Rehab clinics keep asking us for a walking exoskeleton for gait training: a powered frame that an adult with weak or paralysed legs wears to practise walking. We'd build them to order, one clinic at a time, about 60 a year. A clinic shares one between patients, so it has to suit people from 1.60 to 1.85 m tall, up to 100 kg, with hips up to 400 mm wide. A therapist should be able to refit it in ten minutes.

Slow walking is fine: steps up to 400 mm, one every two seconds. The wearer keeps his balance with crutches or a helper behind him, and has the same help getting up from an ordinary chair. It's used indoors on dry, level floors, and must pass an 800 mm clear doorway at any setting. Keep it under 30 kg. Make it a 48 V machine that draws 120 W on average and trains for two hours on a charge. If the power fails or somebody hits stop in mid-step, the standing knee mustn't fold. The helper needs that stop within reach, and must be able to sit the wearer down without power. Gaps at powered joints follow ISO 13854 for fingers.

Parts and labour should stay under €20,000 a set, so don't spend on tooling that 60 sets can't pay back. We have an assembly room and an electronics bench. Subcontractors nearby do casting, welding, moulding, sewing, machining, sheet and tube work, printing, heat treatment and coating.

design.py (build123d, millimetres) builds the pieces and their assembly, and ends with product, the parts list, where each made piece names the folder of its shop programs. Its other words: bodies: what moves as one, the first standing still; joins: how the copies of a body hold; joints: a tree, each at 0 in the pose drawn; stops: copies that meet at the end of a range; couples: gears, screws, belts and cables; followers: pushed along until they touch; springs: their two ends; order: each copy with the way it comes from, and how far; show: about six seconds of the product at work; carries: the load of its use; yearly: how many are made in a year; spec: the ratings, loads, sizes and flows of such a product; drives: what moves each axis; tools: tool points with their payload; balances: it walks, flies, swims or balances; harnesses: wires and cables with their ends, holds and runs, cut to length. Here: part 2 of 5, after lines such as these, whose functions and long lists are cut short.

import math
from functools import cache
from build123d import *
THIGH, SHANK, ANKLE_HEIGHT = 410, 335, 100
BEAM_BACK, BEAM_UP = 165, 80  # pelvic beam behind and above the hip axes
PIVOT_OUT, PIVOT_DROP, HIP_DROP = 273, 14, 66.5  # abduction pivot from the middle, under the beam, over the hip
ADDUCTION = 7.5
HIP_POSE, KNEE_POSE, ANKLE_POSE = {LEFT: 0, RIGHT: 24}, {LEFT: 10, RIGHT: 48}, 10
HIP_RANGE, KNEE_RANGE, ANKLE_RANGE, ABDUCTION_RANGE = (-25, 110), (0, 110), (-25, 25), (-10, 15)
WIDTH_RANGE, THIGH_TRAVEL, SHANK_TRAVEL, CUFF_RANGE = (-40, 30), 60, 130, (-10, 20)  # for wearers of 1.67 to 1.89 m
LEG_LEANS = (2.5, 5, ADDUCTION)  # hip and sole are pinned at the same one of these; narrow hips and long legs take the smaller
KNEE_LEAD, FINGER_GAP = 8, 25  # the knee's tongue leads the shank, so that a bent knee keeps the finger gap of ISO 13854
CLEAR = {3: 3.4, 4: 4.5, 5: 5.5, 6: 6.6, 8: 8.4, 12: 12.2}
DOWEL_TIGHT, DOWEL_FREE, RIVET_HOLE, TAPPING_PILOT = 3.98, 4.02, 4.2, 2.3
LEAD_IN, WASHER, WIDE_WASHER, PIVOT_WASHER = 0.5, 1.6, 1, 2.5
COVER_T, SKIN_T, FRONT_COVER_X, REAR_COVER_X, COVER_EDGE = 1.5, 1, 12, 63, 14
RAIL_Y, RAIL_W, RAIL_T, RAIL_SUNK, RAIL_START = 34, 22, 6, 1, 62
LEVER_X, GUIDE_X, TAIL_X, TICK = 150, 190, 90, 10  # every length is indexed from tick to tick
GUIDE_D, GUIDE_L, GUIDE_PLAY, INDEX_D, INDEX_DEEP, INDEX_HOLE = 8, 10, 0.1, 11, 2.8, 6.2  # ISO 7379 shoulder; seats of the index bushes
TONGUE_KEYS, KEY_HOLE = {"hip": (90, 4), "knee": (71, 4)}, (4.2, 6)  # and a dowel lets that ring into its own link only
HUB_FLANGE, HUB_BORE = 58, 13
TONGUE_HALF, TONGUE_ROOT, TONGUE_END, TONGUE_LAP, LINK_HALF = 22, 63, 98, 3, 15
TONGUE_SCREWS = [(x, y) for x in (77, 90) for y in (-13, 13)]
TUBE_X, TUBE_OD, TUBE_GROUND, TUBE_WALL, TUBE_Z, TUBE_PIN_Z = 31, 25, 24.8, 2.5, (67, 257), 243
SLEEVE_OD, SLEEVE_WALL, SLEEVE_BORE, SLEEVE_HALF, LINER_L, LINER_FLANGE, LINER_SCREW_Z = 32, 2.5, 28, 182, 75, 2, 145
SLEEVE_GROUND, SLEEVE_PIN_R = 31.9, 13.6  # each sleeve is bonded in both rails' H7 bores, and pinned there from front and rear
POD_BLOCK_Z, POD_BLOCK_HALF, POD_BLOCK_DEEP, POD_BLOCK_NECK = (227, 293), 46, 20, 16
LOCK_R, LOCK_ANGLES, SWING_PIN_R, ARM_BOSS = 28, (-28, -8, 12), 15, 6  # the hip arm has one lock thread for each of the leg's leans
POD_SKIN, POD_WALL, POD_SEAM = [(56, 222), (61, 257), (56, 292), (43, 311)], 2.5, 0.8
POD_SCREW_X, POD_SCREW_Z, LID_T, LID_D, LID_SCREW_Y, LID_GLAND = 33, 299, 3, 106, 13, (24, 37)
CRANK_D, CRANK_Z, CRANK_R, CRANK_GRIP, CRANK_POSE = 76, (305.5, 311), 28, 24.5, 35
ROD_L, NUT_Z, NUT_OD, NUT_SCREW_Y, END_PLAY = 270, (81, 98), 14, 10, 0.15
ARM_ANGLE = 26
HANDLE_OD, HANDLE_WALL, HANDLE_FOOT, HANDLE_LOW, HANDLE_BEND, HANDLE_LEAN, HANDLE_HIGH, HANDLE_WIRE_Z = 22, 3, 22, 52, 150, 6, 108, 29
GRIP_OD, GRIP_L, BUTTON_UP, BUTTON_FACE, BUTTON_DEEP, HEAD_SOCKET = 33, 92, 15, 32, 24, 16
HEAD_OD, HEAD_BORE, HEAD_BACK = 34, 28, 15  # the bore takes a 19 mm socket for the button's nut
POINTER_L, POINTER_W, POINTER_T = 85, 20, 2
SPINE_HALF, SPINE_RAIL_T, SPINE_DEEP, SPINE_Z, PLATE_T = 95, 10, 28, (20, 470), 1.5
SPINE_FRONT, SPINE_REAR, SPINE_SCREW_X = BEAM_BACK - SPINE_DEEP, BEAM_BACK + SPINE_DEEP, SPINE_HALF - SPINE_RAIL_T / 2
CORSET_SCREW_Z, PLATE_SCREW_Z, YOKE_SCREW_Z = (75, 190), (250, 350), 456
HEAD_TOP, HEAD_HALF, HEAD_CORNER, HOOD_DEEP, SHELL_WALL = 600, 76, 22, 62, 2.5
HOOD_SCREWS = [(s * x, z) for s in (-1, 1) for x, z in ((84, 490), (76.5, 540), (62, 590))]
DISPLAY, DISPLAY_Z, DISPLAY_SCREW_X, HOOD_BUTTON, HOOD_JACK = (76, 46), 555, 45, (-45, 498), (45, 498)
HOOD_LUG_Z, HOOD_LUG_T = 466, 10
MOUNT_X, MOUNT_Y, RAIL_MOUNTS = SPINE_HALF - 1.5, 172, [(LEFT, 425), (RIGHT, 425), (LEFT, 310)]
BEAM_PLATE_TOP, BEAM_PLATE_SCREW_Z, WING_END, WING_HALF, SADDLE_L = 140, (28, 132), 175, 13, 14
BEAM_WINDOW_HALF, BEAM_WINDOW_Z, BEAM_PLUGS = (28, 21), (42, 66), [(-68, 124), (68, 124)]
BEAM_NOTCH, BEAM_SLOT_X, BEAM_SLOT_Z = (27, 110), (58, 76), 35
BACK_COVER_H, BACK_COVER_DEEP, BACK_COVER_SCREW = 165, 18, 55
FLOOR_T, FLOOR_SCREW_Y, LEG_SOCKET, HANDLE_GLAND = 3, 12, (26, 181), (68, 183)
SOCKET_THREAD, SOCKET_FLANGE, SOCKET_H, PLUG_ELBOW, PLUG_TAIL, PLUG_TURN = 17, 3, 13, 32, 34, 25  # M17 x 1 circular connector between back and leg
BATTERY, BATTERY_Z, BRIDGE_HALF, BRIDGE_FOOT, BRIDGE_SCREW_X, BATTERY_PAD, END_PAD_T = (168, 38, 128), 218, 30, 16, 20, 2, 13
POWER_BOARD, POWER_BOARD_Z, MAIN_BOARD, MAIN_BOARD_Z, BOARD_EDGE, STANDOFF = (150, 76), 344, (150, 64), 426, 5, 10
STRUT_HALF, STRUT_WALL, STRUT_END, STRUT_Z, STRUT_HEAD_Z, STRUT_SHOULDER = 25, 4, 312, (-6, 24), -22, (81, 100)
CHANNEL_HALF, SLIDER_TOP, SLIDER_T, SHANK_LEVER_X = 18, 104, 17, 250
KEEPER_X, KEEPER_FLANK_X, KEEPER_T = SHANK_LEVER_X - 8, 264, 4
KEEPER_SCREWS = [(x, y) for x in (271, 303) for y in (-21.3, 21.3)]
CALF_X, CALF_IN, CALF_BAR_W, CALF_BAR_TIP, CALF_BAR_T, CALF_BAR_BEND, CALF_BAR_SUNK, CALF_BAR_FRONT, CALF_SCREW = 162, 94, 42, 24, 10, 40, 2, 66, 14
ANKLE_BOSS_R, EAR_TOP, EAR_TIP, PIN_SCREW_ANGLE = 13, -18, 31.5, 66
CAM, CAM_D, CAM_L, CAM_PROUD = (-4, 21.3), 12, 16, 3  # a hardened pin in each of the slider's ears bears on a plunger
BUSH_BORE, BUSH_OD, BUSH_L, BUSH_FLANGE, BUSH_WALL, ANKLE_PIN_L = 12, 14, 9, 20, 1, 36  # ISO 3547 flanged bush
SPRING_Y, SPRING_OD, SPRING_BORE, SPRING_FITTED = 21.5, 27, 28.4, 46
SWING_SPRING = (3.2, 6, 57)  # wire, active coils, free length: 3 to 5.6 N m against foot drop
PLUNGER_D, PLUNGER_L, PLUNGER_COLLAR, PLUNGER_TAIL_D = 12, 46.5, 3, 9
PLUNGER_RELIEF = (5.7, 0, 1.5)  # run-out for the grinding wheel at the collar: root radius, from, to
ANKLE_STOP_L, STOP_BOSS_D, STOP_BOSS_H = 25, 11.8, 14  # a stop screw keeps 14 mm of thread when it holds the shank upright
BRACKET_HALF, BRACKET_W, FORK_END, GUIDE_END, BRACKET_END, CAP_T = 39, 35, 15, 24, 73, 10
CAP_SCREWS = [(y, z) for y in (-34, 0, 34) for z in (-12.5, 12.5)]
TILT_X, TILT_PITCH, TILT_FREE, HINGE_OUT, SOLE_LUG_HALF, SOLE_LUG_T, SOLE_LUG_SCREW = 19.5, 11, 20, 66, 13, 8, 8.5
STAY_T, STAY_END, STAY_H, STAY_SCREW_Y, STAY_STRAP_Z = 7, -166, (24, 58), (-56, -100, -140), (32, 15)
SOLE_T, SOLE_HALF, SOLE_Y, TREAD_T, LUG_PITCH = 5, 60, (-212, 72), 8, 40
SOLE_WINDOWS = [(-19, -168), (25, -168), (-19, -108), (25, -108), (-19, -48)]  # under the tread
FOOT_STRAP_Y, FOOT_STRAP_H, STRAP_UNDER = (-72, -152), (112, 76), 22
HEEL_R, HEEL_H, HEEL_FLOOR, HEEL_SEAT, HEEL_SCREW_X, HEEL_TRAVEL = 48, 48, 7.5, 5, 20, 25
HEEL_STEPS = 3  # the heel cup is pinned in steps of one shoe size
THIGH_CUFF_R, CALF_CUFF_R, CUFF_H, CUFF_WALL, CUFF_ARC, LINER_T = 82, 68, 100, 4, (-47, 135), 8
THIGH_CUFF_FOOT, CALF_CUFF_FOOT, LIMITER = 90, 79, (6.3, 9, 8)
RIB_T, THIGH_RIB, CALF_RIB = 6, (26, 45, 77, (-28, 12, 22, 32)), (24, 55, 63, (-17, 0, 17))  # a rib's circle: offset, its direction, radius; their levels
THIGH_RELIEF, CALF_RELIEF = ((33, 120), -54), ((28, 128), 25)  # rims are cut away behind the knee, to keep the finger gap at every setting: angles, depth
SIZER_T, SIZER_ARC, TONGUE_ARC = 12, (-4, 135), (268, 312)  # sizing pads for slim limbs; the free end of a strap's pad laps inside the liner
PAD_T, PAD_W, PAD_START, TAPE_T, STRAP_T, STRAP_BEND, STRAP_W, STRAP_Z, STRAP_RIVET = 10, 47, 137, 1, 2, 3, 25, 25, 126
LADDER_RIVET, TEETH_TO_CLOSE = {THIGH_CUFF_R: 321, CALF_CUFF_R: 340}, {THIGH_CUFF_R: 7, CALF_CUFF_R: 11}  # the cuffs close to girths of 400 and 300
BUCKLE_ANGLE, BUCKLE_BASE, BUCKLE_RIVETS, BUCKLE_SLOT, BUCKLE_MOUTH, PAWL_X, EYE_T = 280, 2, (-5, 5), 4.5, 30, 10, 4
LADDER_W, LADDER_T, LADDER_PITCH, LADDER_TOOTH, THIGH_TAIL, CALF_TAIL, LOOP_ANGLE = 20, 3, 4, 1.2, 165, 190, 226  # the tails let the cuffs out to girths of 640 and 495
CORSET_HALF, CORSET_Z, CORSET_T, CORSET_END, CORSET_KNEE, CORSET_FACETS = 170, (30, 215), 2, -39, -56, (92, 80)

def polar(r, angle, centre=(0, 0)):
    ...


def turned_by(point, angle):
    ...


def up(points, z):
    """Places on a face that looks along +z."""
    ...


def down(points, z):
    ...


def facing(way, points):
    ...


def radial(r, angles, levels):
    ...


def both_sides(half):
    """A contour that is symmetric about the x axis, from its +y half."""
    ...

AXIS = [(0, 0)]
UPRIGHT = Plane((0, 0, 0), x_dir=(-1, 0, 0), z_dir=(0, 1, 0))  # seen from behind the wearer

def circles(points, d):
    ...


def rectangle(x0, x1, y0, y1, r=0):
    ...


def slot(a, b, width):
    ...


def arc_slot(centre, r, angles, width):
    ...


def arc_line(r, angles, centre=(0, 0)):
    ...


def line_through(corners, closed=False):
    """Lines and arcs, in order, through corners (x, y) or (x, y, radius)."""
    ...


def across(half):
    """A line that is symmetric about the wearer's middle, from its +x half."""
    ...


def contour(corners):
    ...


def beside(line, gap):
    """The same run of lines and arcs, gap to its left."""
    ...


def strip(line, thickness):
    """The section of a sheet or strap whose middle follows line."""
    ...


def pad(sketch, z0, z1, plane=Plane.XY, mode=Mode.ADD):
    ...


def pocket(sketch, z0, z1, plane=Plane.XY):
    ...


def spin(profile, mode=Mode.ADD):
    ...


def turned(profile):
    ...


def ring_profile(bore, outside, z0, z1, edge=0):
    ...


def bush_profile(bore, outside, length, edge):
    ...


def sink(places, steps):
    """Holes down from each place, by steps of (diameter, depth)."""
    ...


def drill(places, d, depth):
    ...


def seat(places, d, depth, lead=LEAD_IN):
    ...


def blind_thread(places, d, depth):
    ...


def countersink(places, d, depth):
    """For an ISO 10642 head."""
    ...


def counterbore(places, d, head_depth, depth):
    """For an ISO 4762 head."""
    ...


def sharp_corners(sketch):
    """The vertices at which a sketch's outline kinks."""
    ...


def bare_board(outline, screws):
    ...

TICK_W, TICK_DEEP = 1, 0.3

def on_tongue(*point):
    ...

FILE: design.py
@cache
def make_left_shank_strut():
    """Its head passes between the cheeks, and widens a finger's gap away from them."""
    (inner, outer), (front, rear), ledge = STRUT_Z, STRUT_SHOULDER, CHANNEL_HALF - 2
    neck = contour([on_tongue(40, -2 * STRUT_HALF), on_tongue(1.5 * front - 0.5 * rear, -2 * STRUT_HALF), on_tongue(1.5 * rear - 0.5 * front, 2 * STRUT_HALF), on_tongue(40, 2 * STRUT_HALF)])
    screws = down([on_tongue(*p) for p in TONGUE_SCREWS], TONGUE_LAP)
    with BuildPart() as strut:
        pad(contour([on_tongue(TONGUE_ROOT + 2, -STRUT_HALF, 2), on_tongue(TONGUE_END + 6, -STRUT_HALF, 20), (CALF_X - 32, -STRUT_HALF, 30), (STRUT_END, -STRUT_HALF, 6), (STRUT_END, STRUT_HALF, 6),
                     (SLIDER_TOP, STRUT_HALF, 6), on_tongue(TONGUE_END - 4, STRUT_HALF, 6.5), on_tongue(TONGUE_ROOT + 2, STRUT_HALF, 2)]), STRUT_HEAD_Z, outer)
        chamfer(strut.edges().group_by(Axis.Z)[-1], 1.5)
        pocket(neck, LINK_HALF, outer)
        pocket(neck, STRUT_HEAD_Z, -LINK_HALF)
        pocket(rectangle(SLIDER_TOP, STRUT_END + 1, -50, 50), STRUT_HEAD_Z, inner)
        pocket(Rot(0, 0, -KNEE_LEAD) * rectangle(40, TONGUE_END + 0.2, -TONGUE_HALF - 0.02, TONGUE_HALF + 0.02, 6.5), STRUT_HEAD_Z, TONGUE_LAP)
        pocket(rectangle(SLIDER_TOP, STRUT_END + 10, -CHANNEL_HALF, CHANNEL_HALF, 6.5), inner, 0)
        pocket(rectangle(SLIDER_TOP, KEEPER_X, -ledge, ledge, 6.5), 0, 4.5)  # way of the slider's stop screw
        for x0, x1, half in ((SLIDER_TOP + 8, CALF_X - 7, STRUT_HALF - STRUT_WALL), (CALF_X + 7, KEEPER_X, STRUT_HALF - STRUT_WALL), (SHANK_LEVER_X + 8, STRUT_END - 4, ledge)):
            pocket(rectangle(x0, x1, -half, half, 6.5), inner, outer - STRUT_WALL)
        pocket(rectangle(CALF_X - CALF_BAR_W / 2 - 0.15, CALF_X + CALF_BAR_W / 2 + 0.15, -40, 40), outer - CALF_BAR_SUNK, outer)
        drill(up([(SHANK_LEVER_X, 0)], outer), INDEX_HOLE, outer)
        drill(up([(CALF_X, 0)], outer), 6, outer)
        blind_thread([screws.pop(2)], 6, 13)
        drill(screws, 6, LINK_HALF)
        seat(down([on_tongue(*TONGUE_KEYS["knee"])], TONGUE_LAP), *KEY_HOLE, 0.3)
        blind_thread(down(KEEPER_SCREWS, inner), 4, 11.5)
    return strut.part


@cache
def make_right_shank_strut():
    return mirror(make_left_shank_strut(), Plane.XZ)


KEEPER_FACE = -SLIDER_T - KEEPER_T


@cache
def make_shank_keeper():
    """Shuts the slider's channel. The lever's stud passes strut and slider, and draws its tongue down."""
    with BuildPart() as keeper:
        pad(contour(both_sides([(KEEPER_X, 11, 6), (KEEPER_FLANK_X - 3, STRUT_HALF, 6), (STRUT_END, STRUT_HALF, 6)])), KEEPER_FACE, STRUT_Z[0])
        pad(circles([(SHANK_LEVER_X, 0)], 14), KEEPER_FACE - 4, KEEPER_FACE)
        pocket(rectangle(KEEPER_X, STRUT_END, -CHANNEL_HALF, CHANNEL_HALF) + rectangle(KEEPER_X, KEEPER_FLANK_X, -30, 30), -SLIDER_T - 0.05, 0)
        drill(up([(SHANK_LEVER_X, 0)], 0), 6, 30)
        drill(up(KEEPER_SCREWS, 0), 4.2, 30)
        for side in (-1, 1):  # the dots that the length is read by
            drill(facing((0, side, 0), [(x, side * STRUT_HALF, -SLIDER_T) for x in range(KEEPER_FLANK_X + 3, STRUT_END - 8, TICK)]), 2, 1)
    return keeper.part


SLIDER_STOP = (KEEPER_X - SHANK_TRAVEL - 3.5 - SHANK, 0)


@cache
def make_shank_slider():
    """Origin at the ankle. The lever's stud passes one of its holes; each ear wraps two thirds of a cam pin."""
    half = CHANNEL_HALF - 0.05
    underside = lambda y: (CAM_D / 2 - CAM_PROUD + y * CAM[0] / CAM[1], y)
    with BuildPart() as slider:
        with BuildSketch(Plane.XY.offset(-SLIDER_T)) as plan:
            Circle(ANKLE_BOSS_R)
            add(contour(both_sides([(SLIDER_TOP - SHANK, half, 7), (EAR_TOP, half, 6.5), (EAR_TOP / 2, EAR_TIP, 6), (*underside(EAR_TIP), 1), underside(0)])))
            fillet([v for v in sharp_corners(plan.sketch_local) if abs(v.Y) < CAM[1]], 3.2)
        extrude(amount=SLIDER_T)
        seat(up(AXIS, 0), BUSH_BORE - 0.02, SLIDER_T, 0.5)
        drill(up(both_sides([CAM]), 0), CAM_D + 0.04, SLIDER_T)
        sink(radial(ANKLE_BOSS_R + 2, (-PIN_SCREW_ANGLE, PIN_SCREW_ANGLE), [-SLIDER_T / 2]), [(CLEAR[4], 0), (CLEAR[4], 2.5), (4, 2.5), (4, ANKLE_BOSS_R)])  # each leg takes the rear one
        drill(up([(SHANK_LEVER_X - SHANK - out, 0) for out in range(0, SHANK_TRAVEL + 1, TICK)], 0), INDEX_HOLE, SLIDER_T)
        blind_thread(up([SLIDER_STOP], 0), 4, 9.5)
        for y in (-9.5, 9.5):
            pocket(slot((SLIDER_TOP + 12 - SHANK, y), (-26, y), 8), 3 - SLIDER_T, 0)
    return slider.part


# Bracket and cap are drawn about the slider's middle plane.
FORK_HALF, HINGE_X = SLIDER_T / 2 + BUSH_WALL + 0.05, BRACKET_END + CAP_T / 2
SPRING_AXES = [(-SPRING_Y, 0), (SPRING_Y, 0)]
TILT_OFFSETS = (TILT_PITCH, 0, -TILT_PITCH)  # one thread for each of the leg's leans


def from_below(points, x):
    return facing((1, 0, 0), [(x, *p) for p in points])


@cache
def make_ankle_bracket():
    """A fork for the slider, over two spring bores."""
    half = BRACKET_W / 2
    with BuildPart() as bracket:
        pad(contour(both_sides([(-15, 10, 12), (FORK_END - 3, BRACKET_HALF, 6), (BRACKET_END, BRACKET_HALF)])), -half, half)
        pocket(rectangle(-30, FORK_END, -50, 50), -FORK_HALF, FORK_HALF)
        pocket(slot((GUIDE_END + 4, 0), (BRACKET_END - 21, 0), 12), -half, half)
        drill(up(AXIS, half), BUSH_OD, BRACKET_W)  # H7
        seat(from_below(SPRING_AXES, BRACKET_END), SPRING_BORE, BRACKET_END - GUIDE_END)
        drill(from_below(SPRING_AXES, GUIDE_END), PLUNGER_D, GUIDE_END - FORK_END)
        blind_thread(from_below(CAP_SCREWS, BRACKET_END), 4, 11)
        for side in (-1, 1):
            blind_thread(facing((0, side, 0), [(TILT_X, side * BRACKET_HALF, z) for z in TILT_OFFSETS]), 5, 7.5)
    return bracket.part


@cache
def make_spring_cap():
    """Preloads both springs, and carries their stop screws and the pins that the sole tilts on."""
    with BuildPart() as cap:
        pad(rectangle(-BRACKET_HALF, BRACKET_HALF, -BRACKET_W / 2, BRACKET_W / 2), BRACKET_END, BRACKET_END + CAP_T, Plane.YZ)
        countersink(from_below(CAP_SCREWS, BRACKET_END + CAP_T), 4, CAP_T)
        pad(circles(SPRING_AXES, STOP_BOSS_D), BRACKET_END - STOP_BOSS_H, BRACKET_END, Plane.YZ)
        drill(from_below(SPRING_AXES, BRACKET_END + CAP_T), 8, CAP_T + STOP_BOSS_H)
        drill(from_below(AXIS, BRACKET_END + CAP_T), 12, CAP_T)
        for side in (-1, 1):
            seat(facing((0, side, 0), [(HINGE_X, side * BRACKET_HALF, 0)]), 5.98, 10, 0.3)
    return cap.part


def cam_reach(angle):
    """How far a cam pin reaches under the ankle when the shank leans so far toward it."""
    return CAM_D / 2 + turned_by(CAM, -angle)[0]


PLUNGER_NOSE, PLUNGER_R = GUIDE_END - cam_reach(0), PLUNGER_D / 2 - 0.06
PLUNGER_PROFILE = [(0, PLUNGER_NOSE - PLUNGER_L), (PLUNGER_TAIL_D / 2, PLUNGER_NOSE - PLUNGER_L, 0.5), (PLUNGER_TAIL_D / 2, -PLUNGER_COLLAR), (SPRING_OD / 2 - 0.5, -PLUNGER_COLLAR, 0.3),
                   (SPRING_OD / 2 - 0.5, 0, 0.3), (PLUNGER_R, 0), (PLUNGER_R, PLUNGER_NOSE, 0.3), (0, PLUNGER_NOSE)]
STANCE_PRESSED = cam_reach(ANKLE_POSE) - cam_reach(0)


@cache
def make_ankle_plunger():
    """Its collar cages the spring. With the shank upright, both plungers touch their cam pins."""
    with BuildPart() as plunger:
        spin(PLUNGER_PROFILE)
        spin(ring_profile(2 * PLUNGER_RELIEF[0], PLUNGER_D, *PLUNGER_RELIEF[1:]), Mode.SUBTRACT)
    return plunger.part


@cache
def make_swing_spring():
    return turned(ring_profile(SPRING_OD - 2 * SWING_SPRING[0], SPRING_OD, 0, SPRING_FITTED))


# The sole's own frame: origin in the middle of the footplate's thickness, under the wearer's ankle; x outward for the left foot.
HINGE_UP = ANKLE_HEIGHT - TREAD_T - SOLE_T / 2 - turned_by((HINGE_X, SLIDER_T / 2), ADDUCTION)[0]
TILT_HOLES = [turned_by((offset, HINGE_X - TILT_X), -lean) for offset, lean in zip(TILT_OFFSETS, LEG_LEANS)]
SOLE_LUG_Y = BRACKET_HALF + SOLE_LUG_T / 2
SOLE_LUG_SCREWS = [(HINGE_OUT + x, y) for x in (-SOLE_LUG_SCREW, SOLE_LUG_SCREW) for y in (-SOLE_LUG_Y, SOLE_LUG_Y)]
STAY_SCREWS = [(HINGE_OUT, y) for y in STAY_SCREW_Y]
STRAP_SCREWS = [(STRAP_UNDER / 2 - SOLE_HALF, y) for y in FOOT_STRAP_Y]
HEEL = (0, SOLE_Y[1] - HEEL_R - 4)
HEEL_SCREWS = [(-HEEL_SCREW_X, HEEL[1]), (HEEL_SCREW_X, HEEL[1])]


@cache
def make_sole_lug():
    """Origin on the tilt hinge, x outward, y up. Each hole at its top meets its own thread in the bracket."""
    foot, top, half = SOLE_T / 2 - HINGE_UP, HINGE_X - TILT_X + 7, SOLE_LUG_T / 2
    with BuildPart() as lug:
        pad(contour([(-SOLE_LUG_HALF, foot), (SOLE_LUG_HALF, foot), (TILT_HOLES[0][0] + 7, top - 2, 6), (TILT_HOLES[-1][0] - 6, top, 6)]), -half, half)
        pocket(slot((1, 17), (3, 33), 14), -half, half)
        drill(up(AXIS, half), 6.02, SOLE_LUG_T)
        drill(up(TILT_HOLES, half), 5.2, SOLE_LUG_T)
        blind_thread(facing((0, -1, 0), [(x, foot, 0) for x in (-SOLE_LUG_SCREW, SOLE_LUG_SCREW)]), 5, 12.5)
    return lug.part


@cache
def make_foot_stay():
    """x along the sole, y up. It butts on the front lug and stiffens the forefoot."""
    heel, floor, (low, high), half = -BRACKET_HALF - SOLE_LUG_T, SOLE_T / 2, STAY_H, STAY_T / 2
    with BuildPart() as stay:
        pad(contour([(STAY_END, floor), (heel, floor), (heel, high, 2), (STAY_END + 30, low, 40), (STAY_END, low, 8)]), -half, half)
        pocket(contour([(-60, 9, 4), (-60, 25, 4), (-96, 25, 4), (-96, 9, 4)]), -half, half)
        pocket(contour([(-104, 9, 4), (-104, 29, 4), (-135, 18, 3.2), (-135, 9, 3.2)]), -half, half)
        drill(up(list(zip(FOOT_STRAP_Y, STAY_STRAP_Z)), half), 4, STAY_T)
        blind_thread(facing((0, -1, 0), [(y, floor, 0) for y in STAY_SCREW_Y]), 4, 8.5)
    return stay.part


def sole_edge(fore, grow=0):
    """The inner edge of the left sole, from toe to heel."""
    return [(-fore, SOLE_Y[0] - grow, 42), (-fore, -50, 40), (-HEEL_R, -15, 40), (-HEEL_R, SOLE_Y[1] + grow, 36)]


@cache
def make_left_footplate():
    top, stay, lugs, end = SOLE_T / 2, HINGE_OUT + 6, HINGE_OUT + SOLE_LUG_SCREW + 8, SOLE_LUG_Y + 8
    with BuildPart() as plate:
        pad(contour([*sole_edge(SOLE_HALF), (30, SOLE_Y[1], 30), (HEEL_R, end, 10), (lugs, end, 6), (lugs, -end, 6), (stay, -end - 14, 10), (stay, SOLE_Y[0], 45)]), -top, top)
        for x, y in SOLE_WINDOWS:
            pocket(rectangle(x - 17, x + 17, y - 24, y + 24, 10), -top, top)
        pocket(slot((-14, SOLE_Y[1] - 24), (14, SOLE_Y[1] - 24), 26), -top, top)
        pocket(rectangle(HINGE_OUT - 9, HINGE_OUT + 9, -SPRING_Y - 7, SPRING_Y + 7, 8), -top, top)  # a key reaches the ankle's stop screws
        countersink(down(SOLE_LUG_SCREWS, -top), 5, SOLE_T)
        countersink(down(STAY_SCREWS, -top), 4, SOLE_T)
        drill(up([HEEL, *HEEL_SCREWS, *STRAP_SCREWS], top), 4, SOLE_T)
    return plate.part


@cache
def make_right_footplate():
    return mirror(make_left_footplate(), Plane.YZ)


@cache
def make_tread():
    fore = SOLE_HALF - 6
    edge = sole_edge(fore, 4)
    with BuildPart() as tread:
        pad(contour(edge + [(-x, y, r) for x, y, r in reversed(edge)]), 0, TREAD_T)
        for y in range(FOOT_STRAP_Y[1], SOLE_Y[1] - 30, LUG_PITCH):
            deep, half = (STRAP_UNDER - 4, STRAP_W / 2 + 1) if y in FOOT_STRAP_Y else (12, 6)  # the straps end in the wide notches
            for x in (-fore, fore):
                pocket(rectangle(x - deep, x + deep, y - half, y + half, 3), 0, TREAD_T)
        for y in range(FOOT_STRAP_Y[1] - LUG_PITCH // 2, SOLE_Y[1] - 20, LUG_PITCH):
            pocket(slot((-19, y), (19, y), 22), 0, TREAD_T)
        for x in (-15, 15):
            pocket(rectangle(x - 5, x + 5, SOLE_Y[0] - 12, SOLE_Y[0] + 8, 3), 0, TREAD_T)
    return tread.part


@cache
def make_heel_cup():
    """Slides forward in its slots to suit a shorter shoe; a screw through one of the holes between them pins it."""
    with BuildPart() as cup:
        pad(strip(arc_line(HEEL_R + 2, (32, 148)), 4), 0, HEEL_H)
        fillet([e for e in cup.edges().group_by(Axis.Z)[-1] if e.geom_type == GeomType.LINE], 15)
        pad(circles(AXIS, 2 * HEEL_R + 6) & contour([(-28, -9, 4), (28, -9, 4), (HEEL_R + 6, HEEL_R + 6), (-HEEL_R - 6, HEEL_R + 6)]), 0, HEEL_FLOOR)
        for x, _ in HEEL_SCREWS:
            pocket(slot((x, 0), (x, HEEL_TRAVEL), CLEAR[4]), 0, HEEL_FLOOR)
        drill(up([(0, k * HEEL_TRAVEL / HEEL_STEPS) for k in range(HEEL_STEPS + 1)], HEEL_FLOOR), CLEAR[4], HEEL_FLOOR)
        for x, _ in [HEEL, *HEEL_SCREWS]:
            pocket(slot((x, 0), (x, HEEL_TRAVEL), 9), HEEL_SEAT, HEEL_FLOOR)
    return cup.part


def band(line, thickness, z0, z1, holes=(), d=RIVET_HOLE, relief=None):
    """A strap or pad. holes: places on its outer face."""
    with BuildPart() as part:
        pad(strip(line, thickness), z0, z1)
        if holes:
            drill([place * Pos(Z=1) for place in holes], d, thickness + 2)
        if relief:
            knee_relief(*relief)
    return part.part


def webbing(line, holes):
    return band(line, STRAP_T, -STRAP_W / 2, STRAP_W / 2, holes)


FOOT_STRAP_X, FOOT_CROWN = SOLE_HALF + STRAP_BEND, 34


def foot_strap_line(height):
    under = -(SOLE_T + STRAP_T) / 2
    return line_through([(STRAP_UNDER - SOLE_HALF, under), (-FOOT_STRAP_X, under, STRAP_BEND), (-FOOT_STRAP_X, height - FOOT_STRAP_X + FOOT_CROWN, 25), (-FOOT_CROWN, height, 25), (12, height)])


def foot_pad_line(height):
    return beside(across([(FOOT_CROWN + 19, height - 19), (FOOT_CROWN, height, 25)]), (STRAP_T + LINER_T) / 2)


def foot_strap(height):
    """Comes round the footplate's inner edge and carries the ratchet buckle."""
    screw = facing((0, -1, 0), [(STRAP_SCREWS[0][0], -SOLE_T / 2 - STRAP_T, 0)])
    return webbing(foot_strap_line(height), screw + facing((0, 1, 0), [(0, height + STRAP_T / 2, z) for z in BUCKLE_RIVETS]))


@cache
def make_instep_strap():
    return foot_strap(FOOT_STRAP_H[0])


@cache
def make_toe_strap():
    return foot_strap(FOOT_STRAP_H[1])


@cache
def make_instep_pad():
    return band(foot_pad_line(FOOT_STRAP_H[0]), LINER_T, -PAD_W / 2, PAD_W / 2)


@cache
def make_toe_pad():
    return band(foot_pad_line(FOOT_STRAP_H[1]), LINER_T, -PAD_W / 2, PAD_W / 2)


# ======== Cuffs: z along the limb, x outward, y to the rear ========
CUFF_SCREW_Z = (GUIDE_X - LEVER_X) / 2
THIGH_CUFF_SCREWS = [(y, z) for y in (-RAIL_Y, RAIL_Y) for z in (-CUFF_SCREW_Z, CUFF_SCREW_Z)]


def knee_relief(angles, depth):
    """Cuts a scallop, square through the wall, into the upper rim; a negative depth, into the lower."""
    way, spread = math.copysign(1, depth), math.tan(math.radians(angles[1] - angles[0]) / 2)
    rim, floor, sections = way * (CUFF_H / 2 + 1), way * CUFF_H / 2 - depth, []
    for reach in (20, 120):
        with BuildSketch(Plane.YZ.rotated((0, 0, sum(angles) / 2)).offset(reach), mode=Mode.PRIVATE) as section:
            with BuildLine():
                curve = Bezier([(u * reach * spread, rim + w * (floor - rim)) for u, w in ((-1, 0), (-0.8, 8 / 7), (0, 8 / 7), (0.8, 8 / 7), (1, 0))])
                Line(curve @ 1, curve @ 0)
            make_face()
        sections.append(section.sketch.face())
    loft(sections, ruled=True, mode=Mode.SUBTRACT)


def cuff_wall(r, rib, relief, outward, rearward):
    """An open half shell. Ribs, cut off at the given reach, carry the drive's force into its foot."""
    offset, way, radius, levels = rib
    for z in levels:
        pad(circles([polar(offset, way)], 2 * radius) & rectangle(-r, outward, -r, rearward), z - RIB_T / 2, z + RIB_T / 2)
    drill(up(AXIS, CUFF_H), 2 * r + CUFF_WALL, 2 * CUFF_H)
    pad(strip(arc_line(r + CUFF_WALL / 2, CUFF_ARC), CUFF_WALL), -CUFF_H / 2, CUFF_H / 2)
    knee_relief(*relief)
    drill(radial(r + CUFF_WALL + 1, (STRAP_RIVET, LADDER_RIVET[r]), (-STRAP_Z, STRAP_Z)), RIVET_HOLE, CUFF_WALL + 2)


def limiter_holes(places, foot):
    """From the limb's middle plane out through the shell's foot."""
    _, d, length = LIMITER
    sink(places, [(13, 0), (13, foot - length), (d + 0.2, foot - length), (d + 0.2, foot)])


@cache
def make_thigh_cuff_shell():
    with BuildPart() as shell:
        for y in (-RAIL_Y, RAIL_Y):
            pad(rectangle(y - 10, y + 10, -CUFF_SCREW_Z - 13, CUFF_SCREW_Z + 13, 1.5), 60, THIGH_CUFF_FOOT, Plane.YZ)
        cuff_wall(THIGH_CUFF_R, THIGH_RIB, THIGH_RELIEF, THIGH_CUFF_FOOT - 0.5, 2 * THIGH_CUFF_R)
        limiter_holes(facing((-1, 0, 0), [(0, y, z) for y, z in THIGH_CUFF_SCREWS]), THIGH_CUFF_FOOT)
    return shell.part


@cache
def make_calf_cuff_shell():
    with BuildPart() as shell:
        pad(rectangle(-CALF_SCREW - 10, CALF_SCREW + 10, -CALF_BAR_W / 2 - 2, CALF_BAR_W / 2 + 2, 1.5), 55, CALF_CUFF_FOOT, UPRIGHT)
        cuff_wall(CALF_CUFF_R, CALF_RIB, CALF_RELIEF, CALF_IN - SLIDER_T - 2, CALF_CUFF_FOOT - 0.5)
        limiter_holes(facing((0, -1, 0), [(x, 0, 0) for x in (-CALF_SCREW, CALF_SCREW)]), CALF_CUFF_FOOT)
    return shell.part


def liner_line(r):
    return arc_line(r - LINER_T / 2, CUFF_ARC)


def cuff_pad_line(r):
    line = arc_line(r + CUFF_WALL - PAD_T / 2, (PAD_START, TONGUE_ARC[0]))
    return line + [Edge.make_tangent_arc(line[0] @ 1, line[0] % 1, polar(r - LINER_T - PAD_T / 2, TONGUE_ARC[1]))]


def sizer_line(r):
    return arc_line(r - LINER_T - SIZER_T / 2, SIZER_ARC)


def cuff_strap_line(r):
    return arc_line(r + CUFF_WALL + STRAP_T / 2, (STRAP_RIVET - 8, BUCKLE_ANGLE + 9))


def cuff_strap(r):
    """Goes round the inside of the limb and carries the ratchet buckle."""
    face = r + CUFF_WALL + STRAP_T
    return webbing(cuff_strap_line(r), radial(face, [STRAP_RIVET], [0]) + radial(face, [BUCKLE_ANGLE], BUCKLE_RIVETS))


@cache
def make_thigh_liner():
    """A key passes its holes, so that the cuff can be changed for another size."""
    angle = math.degrees(math.asin(RAIL_Y / (THIGH_CUFF_R - LINER_T / 2)))
    return band(liner_line(THIGH_CUFF_R), LINER_T, -CUFF_H / 2, CUFF_H / 2, radial(THIGH_CUFF_R, (-angle, angle), (-CUFF_SCREW_Z, CUFF_SCREW_Z)), 6, THIGH_RELIEF)


@cache
def make_calf_liner():
    """A key passes its slot, to both of the cuff's screws."""
    with BuildPart() as liner:
        pad(strip(liner_line(CALF_CUFF_R), LINER_T), -CUFF_H / 2, CUFF_H / 2)
        pocket(contour([(0, 0), (CALF_SCREW + 6, CALF_CUFF_R + 1), (-CALF_SCREW - 6, CALF_CUFF_R + 1)]), -3, 3)
        knee_relief(*CALF_RELIEF)
    return liner.part


@cache
def make_thigh_sizing_pad():
    return band(sizer_line(THIGH_CUFF_R), SIZER_T, -CUFF_H / 2, CUFF_H / 2, relief=THIGH_RELIEF)


@cache
def make_calf_sizing_pad():
    return band(sizer_line(CALF_CUFF_R), SIZER_T, -CUFF_H / 2, CUFF_H / 2, relief=CALF_RELIEF)


@cache
def make_thigh_pad():
    return band(cuff_pad_line(THIGH_CUFF_R), PAD_T, -PAD_W / 2, PAD_W / 2)


@cache
def make_calf_pad():
    return band(cuff_pad_line(CALF_CUFF_R), PAD_T, -PAD_W / 2, PAD_W / 2)


@cache
def make_thigh_strap():
    return cuff_strap(THIGH_CUFF_R)


@cache
def make_calf_strap():
    return cuff_strap(CALF_CUFF_R)

def tail_loop_line():
    side, top = STRAP_W / 2 + 1.5, STRAP_T + LADDER_T + TAPE_T / 2
    return across([(PAD_W / 2, TAPE_T / 2), (side, TAPE_T / 2, 1.5), (side, top, 1.5)])


@cache
def make_tail_loop():
    return band(tail_loop_line(), TAPE_T, -12, 12)


CALF_BAR_OUT = CALF_IN + STRUT_Z[1] - CALF_BAR_SUNK + CALF_BAR_T / 2
CALF_STOPS = facing((1, 0, 0), [(CALF_BAR_OUT + CALF_BAR_T / 2, way * (STRUT_HALF + 2) - end, 14) for way, end in zip((1, -1), CUFF_RANGE)])


def calf_bracket_line():
    rear = CALF_CUFF_FOOT + CALF_BAR_T / 2
    return line_through([(CALF_BAR_OUT, -CALF_BAR_FRONT), (CALF_BAR_OUT, rear, CALF_BAR_BEND + CALF_BAR_T / 2), (-CALF_SCREW - 10, rear)])


@cache
def make_calf_bracket():
    """The lever's stud passes one of its holes."""
    tip, root = -CALF_SCREW - 10, CALF_BAR_OUT - CALF_BAR_BEND - CALF_BAR_T
    with BuildPart() as bracket:
        pad(strip(calf_bracket_line(), CALF_BAR_T), -CALF_BAR_W / 2, CALF_BAR_W / 2)
        fillet(bracket.edges().filter_by(Axis.X).group_by(Axis.Y)[0], 6)
        for side in (-1, 1):
            pocket(contour([(tip, side * CALF_BAR_TIP / 2), (root, side * CALF_BAR_W / 2), (tip, side * CALF_BAR_W / 2)]), -2 * CALF_CUFF_FOOT, 0, Plane.XZ)
        pocket(slot((-CALF_BAR_FRONT - 5, 0), (-CUFF_RANGE[1] - 18, 0), 14), CALF_IN, 2 * CALF_IN, Plane.YZ)
        drill(facing((1, 0, 0), [(2 * CALF_IN, -back, 0) for back in range(CUFF_RANGE[0], CUFF_RANGE[1] + 1, TICK)]), INDEX_HOLE, CALF_IN)
        drill(CALF_STOPS, DOWEL_TIGHT, CALF_BAR_T)
        drill(facing((0, -1, 0), [(x, CALF_CUFF_FOOT, 0) for x in (-CALF_SCREW, CALF_SCREW)]), 6, CALF_BAR_T)
    return bracket.part


# ======== Pelvis ========
TUBES = [(-TUBE_X, 0), (TUBE_X, 0)]
POD_SCREWS = [(-POD_SCREW_X, 0), (POD_SCREW_X, 0)]
LID_SCREWS = [(0, -LID_SCREW_Y), (0, LID_SCREW_Y)]
NUT_SCREWS = [(0, -NUT_SCREW_Y), (0, NUT_SCREW_Y)]
LID_FACE = POD_BLOCK_Z[0] - LID_T
ARM_SEAT = BEAM_BACK - POD_BLOCK_DEEP
ARM_LOCKS = [polar(LOCK_R, 180 - a, (-HIP_DROP, 0)) for a in LOCK_ANGLES]  # x and z on the arm's seat
PIVOT = (PIVOT_DROP, PIVOT_OUT)
BLOCK_LOCKS = [polar(LOCK_R, 180 - a - lean, PIVOT) for a, lean in zip(LOCK_ANGLES, LEG_LEANS)]  # the middle hole and the outer thread hold the leg wide open for getting in


@cache
def make_left_hip_arm():
    """Origin at the hip, x down, y to the rear."""
    along = lambda *point: turned_by(point, 90 + ARM_ANGLE)
    low, high, root = 13 - HIP_DROP, -HIP_DROP - LOCK_R - 11, TONGUE_ROOT + 1.5
    with BuildPart() as arm:
        pad(contour([along(root, -27, 3), along(TONGUE_END + 6, -27, 20), (low, ARM_SEAT - 10, 10), (low, ARM_SEAT, 2), (high, ARM_SEAT, 2), (high, ARM_SEAT - 32, 25), along(TONGUE_END - 6, 27, 40), along(root, 27, 3)]), -LINK_HALF, LINK_HALF)
        chamfer(arm.edges().group_by(Axis.Z)[-1], 1.5)
        pad(rectangle(ARM_LOCKS[0][0] - 8, ARM_LOCKS[0][0] + 8, ARM_SEAT - 27, ARM_SEAT, 2), -LINK_HALF - ARM_BOSS, -LINK_HALF)
        pocket(Rot(0, 0, 90 + ARM_ANGLE) * rectangle(40, TONGUE_END + 0.2, -TONGUE_HALF - 0.02, TONGUE_HALF + 0.02, 6.5), -LINK_HALF, TONGUE_LAP)
        pocket(circles([along(TONGUE_END + 20, 13)], 22), -LINK_HALF, LINK_HALF - 5)
        drill(down([along(*point) for point in TONGUE_SCREWS], TONGUE_LAP), 6, LINK_HALF)
        seat(down([along(*TONGUE_KEYS["hip"])], TONGUE_LAP), *KEY_HOLE, 0.3)
        blind_thread(facing((0, 1, 0), [(-HIP_DROP, ARM_SEAT, 0)]), 12, 21)
        blind_thread(facing((0, 1, 0), [(x, ARM_SEAT, z) for x, z in ARM_LOCKS]), 8, 20)
        seat(facing((0, 1, 0), [(-HIP_DROP - SWING_PIN_R, ARM_SEAT, 0)]), 5.98, 12, 0.3)
    return arm.part


@cache
def make_right_hip_arm():
    return mirror(make_left_hip_arm(), Plane.XZ)


@cache
def make_pod_block():
    (inner, outer), deep = POD_BLOCK_Z, POD_BLOCK_DEEP
    with BuildPart() as block:
        pad(contour([(-POD_BLOCK_HALF, inner), (POD_BLOCK_HALF, inner), (POD_BLOCK_HALF, TUBE_Z[1] + 4, 5), (POD_SCREW_X + 5, outer), (-POD_BLOCK_HALF, outer)]), -deep, deep, Plane.XZ)
        for face in (-1, 1):
            pocket(rectangle(-50, 50, inner - 5, TUBE_Z[1] - 6), face * POD_BLOCK_NECK, face * deep, Plane.XZ)
            pocket(rectangle(PIVOT_DROP + 16, 60, TUBE_Z[1] + 3, outer + 10, 4.5), face * 6, face * deep, Plane.XZ)
            pocket(rectangle(-60, -HANDLE_FOOT - 4, TUBE_Z[1] + 3, outer + 10, 4.5), face * 15, face * deep, Plane.XZ)
            pocket(arc_slot(PIVOT, SWING_PIN_R, (180 + ABDUCTION_RANGE[0] + 0.7, 180 + ABDUCTION_RANGE[1] - 0.7), 6.4), face * (deep - 4.5), face * deep, Plane.XZ)  # way of the arm's stop pin
        seat(down(TUBES, inner), TUBE_GROUND + 0.1, TUBE_Z[1] - inner)
        drill(down(AXIS, inner), CLEAR[8], outer - inner)
        blind_thread(down(LID_SCREWS, inner), 4, 10.5)
        seat(facing((-1, 0, 0), [(-POD_BLOCK_HALF, 0, PIVOT_OUT)]), HANDLE_OD + 0.1, POD_BLOCK_HALF - HANDLE_FOOT)
        drill(up(POD_SCREWS[:1], outer), 5, 12)
        blind_thread(up(POD_SCREWS[1:], outer), 5, 15.5)
        drill(facing((0, 1, 0), [(x, deep, TUBE_PIN_Z) for x, _ in TUBES]), 4.98, 2 * deep)
        drill(facing((0, 1, 0), [(PIVOT_DROP, deep, PIVOT_OUT)]), CLEAR[12], 2 * deep)
        drill(facing((0, 1, 0), [(x, deep, z) for x, z in BLOCK_LOCKS]), 8.2, 2 * deep)
    return block.part


def dome(wall):
    points = [(r - wall, z) for r, z in POD_SKIN]
    with BuildSketch(Plane.XZ) as section:
        with BuildLine():
            Spline(*points)
            Polyline(points[-1], (0, points[-1][1]), (0, points[0][1]), points[0])
        make_face()
    return section.sketch


@cache
def make_left_pod_shell():
    face = POD_SKIN[-1][1]
    corner = lambda x, z, a: (*polar(z, a + 90, polar(x, a, PIVOT)), 3)
    back, ahead = ABDUCTION_RANGE
    window = contour([corner(-49, -17, ahead), corner(40, -17, back), corner(40, 17, ahead), corner(-49, 17, back)])  # the hip arm swings in it
    with BuildPart() as shell:
        revolve(dome(0), Axis.Z)
        spin(ring_profile(2 * (POD_SKIN[1][0] - POD_SEAM), 130, POD_SKIN[1][1] - 2 - POD_SEAM, POD_SKIN[1][1] - 2), Mode.SUBTRACT)  # seam
        pad(circles([(0, PIVOT_OUT)], HANDLE_OD + 9) + slot((0, PIVOT_OUT), (HANDLE_OD / 2 + 3, PIVOT_OUT), 9), -72, -45, Plane.YZ)
        revolve(dome(POD_WALL), Axis.Z, mode=Mode.SUBTRACT)
        pad(circles(AXIS, CRANK_D + 7), CRANK_Z[0] - 3, face)
        pad(circles(POD_SCREWS, 14), POD_BLOCK_Z[1], face)
        sink(up(AXIS, face), [(CRANK_D + 2, 0), (CRANK_D + 2, face - CRANK_Z[0] + 0.5), (22, face - CRANK_Z[0] + 0.5), (22, 12)])
        counterbore(up(POD_SCREWS, face), 5, face - POD_SCREW_Z, face - POD_BLOCK_Z[1])
        seat(facing((-1, 0, 0), [(-72, 0, PIVOT_OUT)]), HANDLE_OD + 0.6, 25)
        pocket(slot((0, PIVOT_OUT), (HANDLE_OD / 2 + 3, PIVOT_OUT), 5), -72, -47, Plane.YZ)  # the handle's cable goes in beside the tube
        pocket(window, 10, 70, Plane.XZ)
        pocket(circles([PIVOT], 25), -70, 0, Plane.XZ)  # ways in for the two abduction screws and their key
        pocket(arc_slot(PIVOT, LOCK_R, (180 - LOCK_ANGLES[-1] + back, 180 - LOCK_ANGLES[0] - LEG_LEANS[0]), 17.5), -70, 0, Plane.XZ)
    return shell.part


@cache
def make_right_pod_shell():
    return mirror(make_left_pod_shell(), Plane.XZ)


@cache
def make_pod_lid():
    with BuildPart() as lid:
        pad(circles(AXIS, LID_D), -LID_T / 2, LID_T / 2)
        for points, d in ((TUBES, TUBE_OD + 0.4), (AXIS, 9), (LID_SCREWS, CLEAR[4]), ([LID_GLAND], 8)):
            drill(up(points, LID_T / 2), d, LID_T)
    return lid.part


def pointer_line():
    rear = SPINE_DEEP + PLATE_T + 0.5 + POINTER_T / 2
    return line_through([(-POINTER_L, rear), (-POINTER_T / 2, rear, 1.5 * POINTER_T), (-POINTER_T / 2, LID_SCREW_Y - 4.5)])


@cache
def make_width_pointer():
    with BuildPart() as pointer:
        pad(strip(pointer_line(), POINTER_T), -POINTER_W / 2, POINTER_W / 2)
        drill(facing((1, 0, 0), [(0, LID_SCREW_Y, 0)]), CLEAR[4], POINTER_T)
    return pointer.part


@cache
def make_slide_tube():
    with BuildPart() as tube:
        spin(ring_profile(TUBE_OD - 2 * TUBE_WALL, TUBE_GROUND, *TUBE_Z))
        drill(facing((0, 1, 0), [(0, TUBE_OD, TUBE_PIN_Z)]), 5.1, 2 * TUBE_OD)
    return tube.part


def liner_screws(r):
    return radial(r, [90], (-LINER_SCREW_Z, LINER_SCREW_Z))


def sleeve_pins(r):
    return radial(r, (90, 270), (-SPINE_SCREW_X, SPINE_SCREW_X))


@cache
def make_sleeve():
    with BuildPart() as sleeve:
        spin(ring_profile(SLEEVE_OD - 2 * SLEEVE_WALL, SLEEVE_GROUND, -SLEEVE_HALF, SLEEVE_HALF))
        seat(up(AXIS, SLEEVE_HALF) + down(AXIS, -SLEEVE_HALF), SLEEVE_BORE, LINER_L + 2)
        drill(liner_screws(SLEEVE_OD / 2), 3, 2 * SLEEVE_WALL)
        drill(sleeve_pins(SLEEVE_OD / 2), 5.1, 2 * SLEEVE_WALL)
    return sleeve.part


LINER_PROFILE = [(TUBE_OD / 2, -LINER_L), (SLEEVE_BORE / 2 + 0.03, -LINER_L, 0.6), (SLEEVE_BORE / 2 + 0.03, 0), (SLEEVE_OD / 2, 0), (SLEEVE_OD / 2, LINER_FLANGE, 0.4), (TUBE_OD / 2, LINER_FLANGE, 0.8)]


@cache
def make_slide_liner():
    return turned(LINER_PROFILE)


NUT_PROFILE = [(0, NUT_Z[0]), (NUT_OD / 2 - 0.03, NUT_Z[0], 0.5), (NUT_OD / 2 - 0.03, SPINE_HALF), (NUT_SCREW_Y + 3.5, SPINE_HALF), (NUT_SCREW_Y + 3.5, NUT_Z[1], 0.4), (0, NUT_Z[1])]


@cache
def make_lead_nut():
    with BuildPart() as nut:
        spin(NUT_PROFILE)
        drill(up(AXIS, NUT_Z[1]), 8, NUT_Z[1] - NUT_Z[0])
        drill(up(NUT_SCREWS, NUT_Z[1]), CLEAR[3], NUT_Z[1] - SPINE_HALF)
    return nut.part


CRANK_FOOT = POD_BLOCK_Z[1] + WASHER
CRANK_PROFILE = [(0, CRANK_FOOT), (10, CRANK_FOOT, 0.5), (10, CRANK_Z[0]), (CRANK_D / 2, CRANK_Z[0], 0.3), (CRANK_D / 2, CRANK_Z[1], 1), (0, CRANK_Z[1])]


@cache
def make_width_crank():
    with BuildPart() as crank:
        spin(CRANK_PROFILE)
        drill(up(AXIS, CRANK_Z[1]), 8, CRANK_Z[1] - CRANK_FOOT)
        drill(up([(CRANK_R, 0)], CRANK_Z[1]), 4, CRANK_Z[1] - CRANK_Z[0])
        drill(radial(10, [180], [CRANK_FOOT + 4]), 4, 8)
    return crank.part


CRANK_GRIP_PROFILE = bush_profile(4.2, 9, CRANK_GRIP, 0.6)


@cache
def make_crank_grip():
    return turned(CRANK_GRIP_PROFILE)


HANDLE_KNEE = HANDLE_LOW + HANDLE_BEND * math.tan(math.radians(HANDLE_LEAN / 2))
HANDLE_TIP = Pos(0, 0, HANDLE_KNEE) * Rot(0, HANDLE_LEAN, 0) * Pos(0, 0, HANDLE_KNEE - HANDLE_LOW + HANDLE_HIGH)


@cache
def make_handle_tube():
    tip = HANDLE_TIP.position
    with BuildPart() as tube:
        with BuildSketch():
            Circle(HANDLE_OD / 2)
            Circle(HANDLE_OD / 2 - HANDLE_WALL, mode=Mode.SUBTRACT)
        sweep(path=Plane.XZ * Wire(line_through([(0, 0), (0, HANDLE_KNEE, HANDLE_BEND), (tip.X, tip.Z)])))
        drill(radial(HANDLE_OD / 2, [180], [POD_SCREW_X - HANDLE_FOOT]), 5.2, 4)  # the pod screw's tip locks it
        drill(radial(HANDLE_OD / 2, [90], [HANDLE_WIRE_Z]), 6, HANDLE_OD)
        drill([HANDLE_TIP * place for place in radial(HANDLE_OD / 2, [90], [-HEAD_SOCKET / 2])], 3, HANDLE_OD)
    return tube.part


@cache
def make_handle_head():
    """Origin at the tube's tip; the button faces +y."""
    with BuildPart() as head:
        pad(circles([(0, BUTTON_UP)], HEAD_OD), -HEAD_BACK, BUTTON_FACE, UPRIGHT)
        fillet(head.edges().group_by(Axis.Y)[-1], 2)
        pad(circles(AXIS, HANDLE_OD + 7), -HEAD_SOCKET, BUTTON_UP)
        pocket(circles([(0, BUTTON_UP)], HEAD_BORE), -HEAD_BACK, BUTTON_FACE - SHELL_WALL, UPRIGHT)
        seat(down(AXIS, -HEAD_SOCKET), HANDLE_OD + 0.3, HEAD_SOCKET)
        drill(down(AXIS, 0), HANDLE_OD - 2 * HANDLE_WALL, BUTTON_UP)
        drill(facing((0, 1, 0), [(0, BUTTON_FACE, BUTTON_UP)]), 16.3, SHELL_WALL)  # 16 mm panel button
        drill(radial(HANDLE_OD, [270], [-HEAD_SOCKET / 2]), 3.2, HANDLE_OD / 2 + 1)
    return head.part


# ======== Back unit; flat pieces are drawn as the helper sees them, x across and y up ========
BACK_COVER_Z = [BEAM_PLATE_TOP + BACK_COVER_H * (k + 0.5) for k in range(2)]
BACK_COVER_SCREW_Z = [z + dz for z in BACK_COVER_Z for dz in (-BACK_COVER_SCREW, BACK_COVER_SCREW)]
BRIDGE_SCREWS = [(x, BATTERY_Z + side * (BATTERY[2] / 2 + BRIDGE_FOOT - 4)) for x in (-BRIDGE_SCREW_X, BRIDGE_SCREW_X) for side in (-1, 1)]
FLOOR_SCREWS = [(x, BEAM_BACK + y) for x in (-SPINE_SCREW_X, SPINE_SCREW_X) for y in (-FLOOR_SCREW_Y, FLOOR_SCREW_Y)]


def on_rails(levels):
    return [(x, z) for z in levels for x in (-SPINE_SCREW_X, SPINE_SCREW_X)]


def board_outline(size):
    return both_sides([(-size[0] / 2, size[1] / 2, 3), (size[0] / 2, size[1] / 2, 3)])


def board_screws(size, level=0):
    return [(i * (size[0] / 2 - BOARD_EDGE), level + j * (size[1] / 2 - BOARD_EDGE)) for i, j in ((-1, -1), (0, -1), (1, -1), (-1, 1), (1, 1))]


STANDOFFS = board_screws(POWER_BOARD, POWER_BOARD_Z) + board_screws(MAIN_BOARD, MAIN_BOARD_Z)


@cache
def make_spine_rail():
    inner, (bottom, top) = SPINE_HALF - SPINE_RAIL_T, (BEAM_UP - z for z in SPINE_Z)
    levels = sorted({*CORSET_SCREW_Z, *PLATE_SCREW_Z, YOKE_SCREW_Z, *BEAM_PLATE_SCREW_Z, *BACK_COVER_SCREW_Z})
    with BuildPart() as rail:
        pad(rectangle(top, bottom, -SPINE_DEEP, SPINE_DEEP), inner, SPINE_HALF)
        for k in range(3):
            pocket(rectangle(top + 8 + 110 * k, top + 112 + 110 * k, -22, 22, 7), inner, MOUNT_X)
        seat(up(TUBES, SPINE_HALF), SLEEVE_OD, SPINE_RAIL_T)
        seat(up(AXIS, SPINE_HALF), NUT_OD, SPINE_RAIL_T, 0.3)
        drill(up(NUT_SCREWS, SPINE_HALF), 3, SPINE_RAIL_T)
        drill(up([(BEAM_UP - HOOD_LUG_Z, 0)], SPINE_HALF), 3.2, SPINE_RAIL_T)
        for side in (-1, 1):  # both edges are drilled alike, so that one rail serves left and right
            blind_thread(facing((0, side, 0), [(BEAM_UP - z, side * SPINE_DEEP, SPINE_SCREW_X) for z in levels]), 4, 9.5)
            drill(facing((0, side, 0), [(x, side * SPINE_DEEP, SPINE_SCREW_X) for x, _ in TUBES]), 4.98, SPINE_DEEP / 2)
        blind_thread(facing((1, 0, 0), [(bottom, y, SPINE_SCREW_X) for y in (-FLOOR_SCREW_Y, FLOOR_SCREW_Y)]), 4, 9.5)
    return rail.part


def head_outline(inset=0):
    foot = SPINE_Z[1]
    return [(SPINE_HALF - inset, foot), (HEAD_HALF - inset, HEAD_TOP - inset, HEAD_CORNER - inset), (inset - HEAD_HALF, HEAD_TOP - inset, HEAD_CORNER - inset), (inset - SPINE_HALF, foot)]


@cache
def make_spine_plate():
    with BuildPart() as plate:
        pad(contour([(-SPINE_HALF, SPINE_Z[0], 2), (SPINE_HALF, SPINE_Z[0], 2), *head_outline()]), 0, PLATE_T)
        drill(up(on_rails([*CORSET_SCREW_Z, *PLATE_SCREW_Z, YOKE_SCREW_Z]), PLATE_T), CLEAR[4], PLATE_T)
        pocket(rectangle(-68, 68, CORSET_Z[0] + 15, BATTERY_Z - 96, 15), 0, PLATE_T)  # shut by the corset
        drill(up(BRIDGE_SCREWS, PLATE_T), 4, PLATE_T)  # self-clinching studs M4
        drill(up(HOOD_SCREWS, PLATE_T), CLEAR[3], PLATE_T)
        drill(up(STANDOFFS, PLATE_T), 4.2, PLATE_T)  # self-clinching standoffs M3
    return plate.part


SCALE_TICKS = [((side * x, BEAM_UP - WING_HALF + 2), (side * x, BEAM_UP + (WING_HALF - 2 if k % 2 == 0 else 0)))
               for side in (-1, 1) for k, x in enumerate(range(LID_FACE - POINTER_L + WIDTH_RANGE[0], LID_FACE - POINTER_L + WIDTH_RANGE[1] + 1, TICK // 2))]


@cache
def make_beam_plate():
    half = [(SPINE_HALF, SPINE_Z[0], 2), (SPINE_HALF, BEAM_UP - WING_HALF, 2), (WING_END, BEAM_UP - WING_HALF, 2), (WING_END, BEAM_UP + WING_HALF, 2), (SPINE_HALF, BEAM_UP + WING_HALF, 2), (SPINE_HALF, BEAM_PLATE_TOP, 2)]
    with BuildPart() as plate:
        pad(contour(half + [(-x, z, r) for x, z, r in reversed(half)]), 0, PLATE_T)
        drill(up(on_rails(BEAM_PLATE_SCREW_Z), PLATE_T), CLEAR[4], PLATE_T)
        drill(up(BEAM_PLUGS, PLATE_T), HUB_BORE, PLATE_T)
        pocket(rectangle(-BEAM_NOTCH[0], BEAM_NOTCH[0], BEAM_NOTCH[1], BEAM_PLATE_TOP + 10, 7), 0, PLATE_T)
        pocket(Sketch([slot(*((side * x, BEAM_SLOT_Z) for x in BEAM_SLOT_X), 5) for side in (-1, 1)]), 0, PLATE_T)
        pocket(contour([(side * BEAM_WINDOW_HALF[k], BEAM_WINDOW_Z[k], 4) for side, k in ((1, 0), (1, 1), (-1, 1), (-1, 0))]), 0, PLATE_T)
        pocket(Sketch([rectangle(x - 0.1, x + 0.1, z0, z1) for (x, z0), (_, z1) in SCALE_TICKS]), PLATE_T - TICK_DEEP, PLATE_T)
    return plate.part


@cache
def make_scale_saddle():
    """Sits on both sleeves, under the free end of a width scale."""
    with BuildPart() as saddle:
        half = [(TUBE_X - 6, 9), (TUBE_X - 6, 18, 2), (WING_HALF, SPINE_DEEP)]
        pad(contour(half + [(-p[0], *p[1:]) for p in reversed(half)]), -SADDLE_L, 0)
        drill(up(TUBES, 0), SLEEVE_OD, SADDLE_L)
    return saddle.part


@cache
def make_floor_plate():
    with BuildPart() as plate:
        pad(rectangle(-SPINE_HALF, SPINE_HALF, SPINE_FRONT - PLATE_T, SPINE_REAR + PLATE_T, 2), 0, FLOOR_T)
        drill(up(FLOOR_SCREWS, FLOOR_T), CLEAR[4], FLOOR_T)
        for (x, y), d in ((LEG_SOCKET, SOCKET_THREAD), (HANDLE_GLAND, 8)):  # sockets M17 x 1 and glands M8 x 1
            drill(up([(-x, y), (x, y)], FLOOR_T), d, FLOOR_T)
    return plate.part


@cache
def make_back_cover():
    half, deep, screws = BACK_COVER_H / 2 - 0.3, BACK_COVER_DEEP, on_rails((-BACK_COVER_SCREW, BACK_COVER_SCREW))
    with BuildPart() as cover:
        pad(rectangle(-SPINE_HALF, SPINE_HALF, -half, half), 0, deep)
        chamfer(cover.edges().filter_by(Axis.Y).group_by(Axis.Z)[-1], 12)
        pocket(contour([(10 - SPINE_HALF, 0), (SPINE_HALF - 10, 0), (SPINE_HALF - 10, deep - 6), (SPINE_HALF - 14, deep - 2), (14 - SPINE_HALF, deep - 2), (10 - SPINE_HALF, deep - 6)]), 2 - half, half - 2, Plane.XZ)
        counterbore(up(screws, deep), 4, deep - 4, deep)
        pocket(Sketch([rectangle(x - 14, x + 14, y - 1.2, y + 1.2, 1) for x in (-55, 55) for y in range(-24, 25, 8)]), deep - 3, deep)  # vents
    return cover.part


@cache
def make_control_hood():
    foot, lid = SPINE_Z[1], HOOD_DEEP - SHELL_WALL
    display_screws = [(x, DISPLAY_Z) for x in (-DISPLAY_SCREW_X, DISPLAY_SCREW_X)]
    with BuildPart() as hood:
        pad(contour(head_outline()), 0, HOOD_DEEP)
        fillet([e for e in hood.edges().group_by(Axis.Z)[-1] if e.center().Y > foot + 1], 4)
        pocket(contour(head_outline(SHELL_WALL)), 0, lid)
        pad(circles(HOOD_SCREWS, 12), 0, lid)
        pad(circles(display_screws, 9), lid - 7, lid)
        for side in (-1, 1):  # lugs that are screwed to the rails
            face = side * (SPINE_HALF - SPINE_RAIL_T - 0.2)
            pad(rectangle(face - side * HOOD_LUG_T, face, HOOD_LUG_Z - 5, foot + 20), SPINE_DEEP - 8, SPINE_DEEP + 8)
            drill(facing((side, 0, 0), [(face, HOOD_LUG_Z, SPINE_DEEP)]), TAPPING_PILOT, HOOD_LUG_T)
        drill(down(HOOD_SCREWS, 0) + up(display_screws, HOOD_DEEP), TAPPING_PILOT, 10)
        pocket(rectangle(-DISPLAY[0] / 2 - 0.3, DISPLAY[0] / 2 + 0.3, DISPLAY_Z - DISPLAY[1] / 2 - 0.3, DISPLAY_Z + DISPLAY[1] / 2 + 0.3), lid, HOOD_DEEP)
        drill(up([HOOD_BUTTON], HOOD_DEEP), 16.3, SHELL_WALL)  # 16 mm panel button
        drill(up([HOOD_JACK], HOOD_DEEP), 8.3, SHELL_WALL)  # 8 mm panel socket
    return hood.part


BATTERY_TOP = BATTERY_PAD + BATTERY[1]
MOUNT_FACE, GLAND_FACE = SPINE_FRONT + BATTERY_TOP + COVER_T, SPINE_Z[0] - FLOOR_T


def bridge_line():
    side, r = BATTERY[2] / 2 + COVER_T / 2 + 0.2, 1.5 * COVER_T
    half = [(side + BRIDGE_FOOT + 1, COVER_T / 2), (side, COVER_T / 2, r), (side, BATTERY_TOP + COVER_T / 2, r)]
    return line_through(half + [(-p[0], *p[1:]) for p in reversed(half)])


@cache
def make_battery_bridge():
    with BuildPart() as bridge:
        pad(strip(bridge_line(), COVER_T), -BRIDGE_HALF, BRIDGE_HALF)
        drill(facing((0, 1, 0), [(z - BATTERY_Z, COVER_T, x) for x, z in BRIDGE_SCREWS]), CLEAR[4], COVER_T)
    return bridge.part


@cache
def make_battery_pad():
    """The bridge squeezes it by a third."""
    with BuildPart() as cushion:
        pad(rectangle(-70, 70, -55, 55, 8), 0, 1.5 * BATTERY_PAD)
    return cushion.part


@cache
def make_battery_end_pad():
    """Lies in a rail's pocket; the battery squeezes it by a quarter."""
    with BuildPart() as cushion:
        pad(rectangle(-35, 35, -13, 13, 5), 0, END_PAD_T)
    return cushion.part


@cache
def make_power_board():
    return bare_board(board_outline(POWER_BOARD), board_screws(POWER_BOARD))


@cache
def make_main_board():
    return bare_board(board_outline(MAIN_BOARD), board_screws(MAIN_BOARD))


# ======== Corset and harness, in the pelvis's frame ========
PLATE_FRONT = SPINE_FRONT - PLATE_T
CORSET_SIDE = (CORSET_HALF + CORSET_T, CORSET_KNEE)  # corners of the belts' middle line
CORSET_FLANK = polar(CORSET_FACETS[0], 240, CORSET_SIDE)
CORSET_FRONT = polar(CORSET_FACETS[1], 210, CORSET_FLANK)
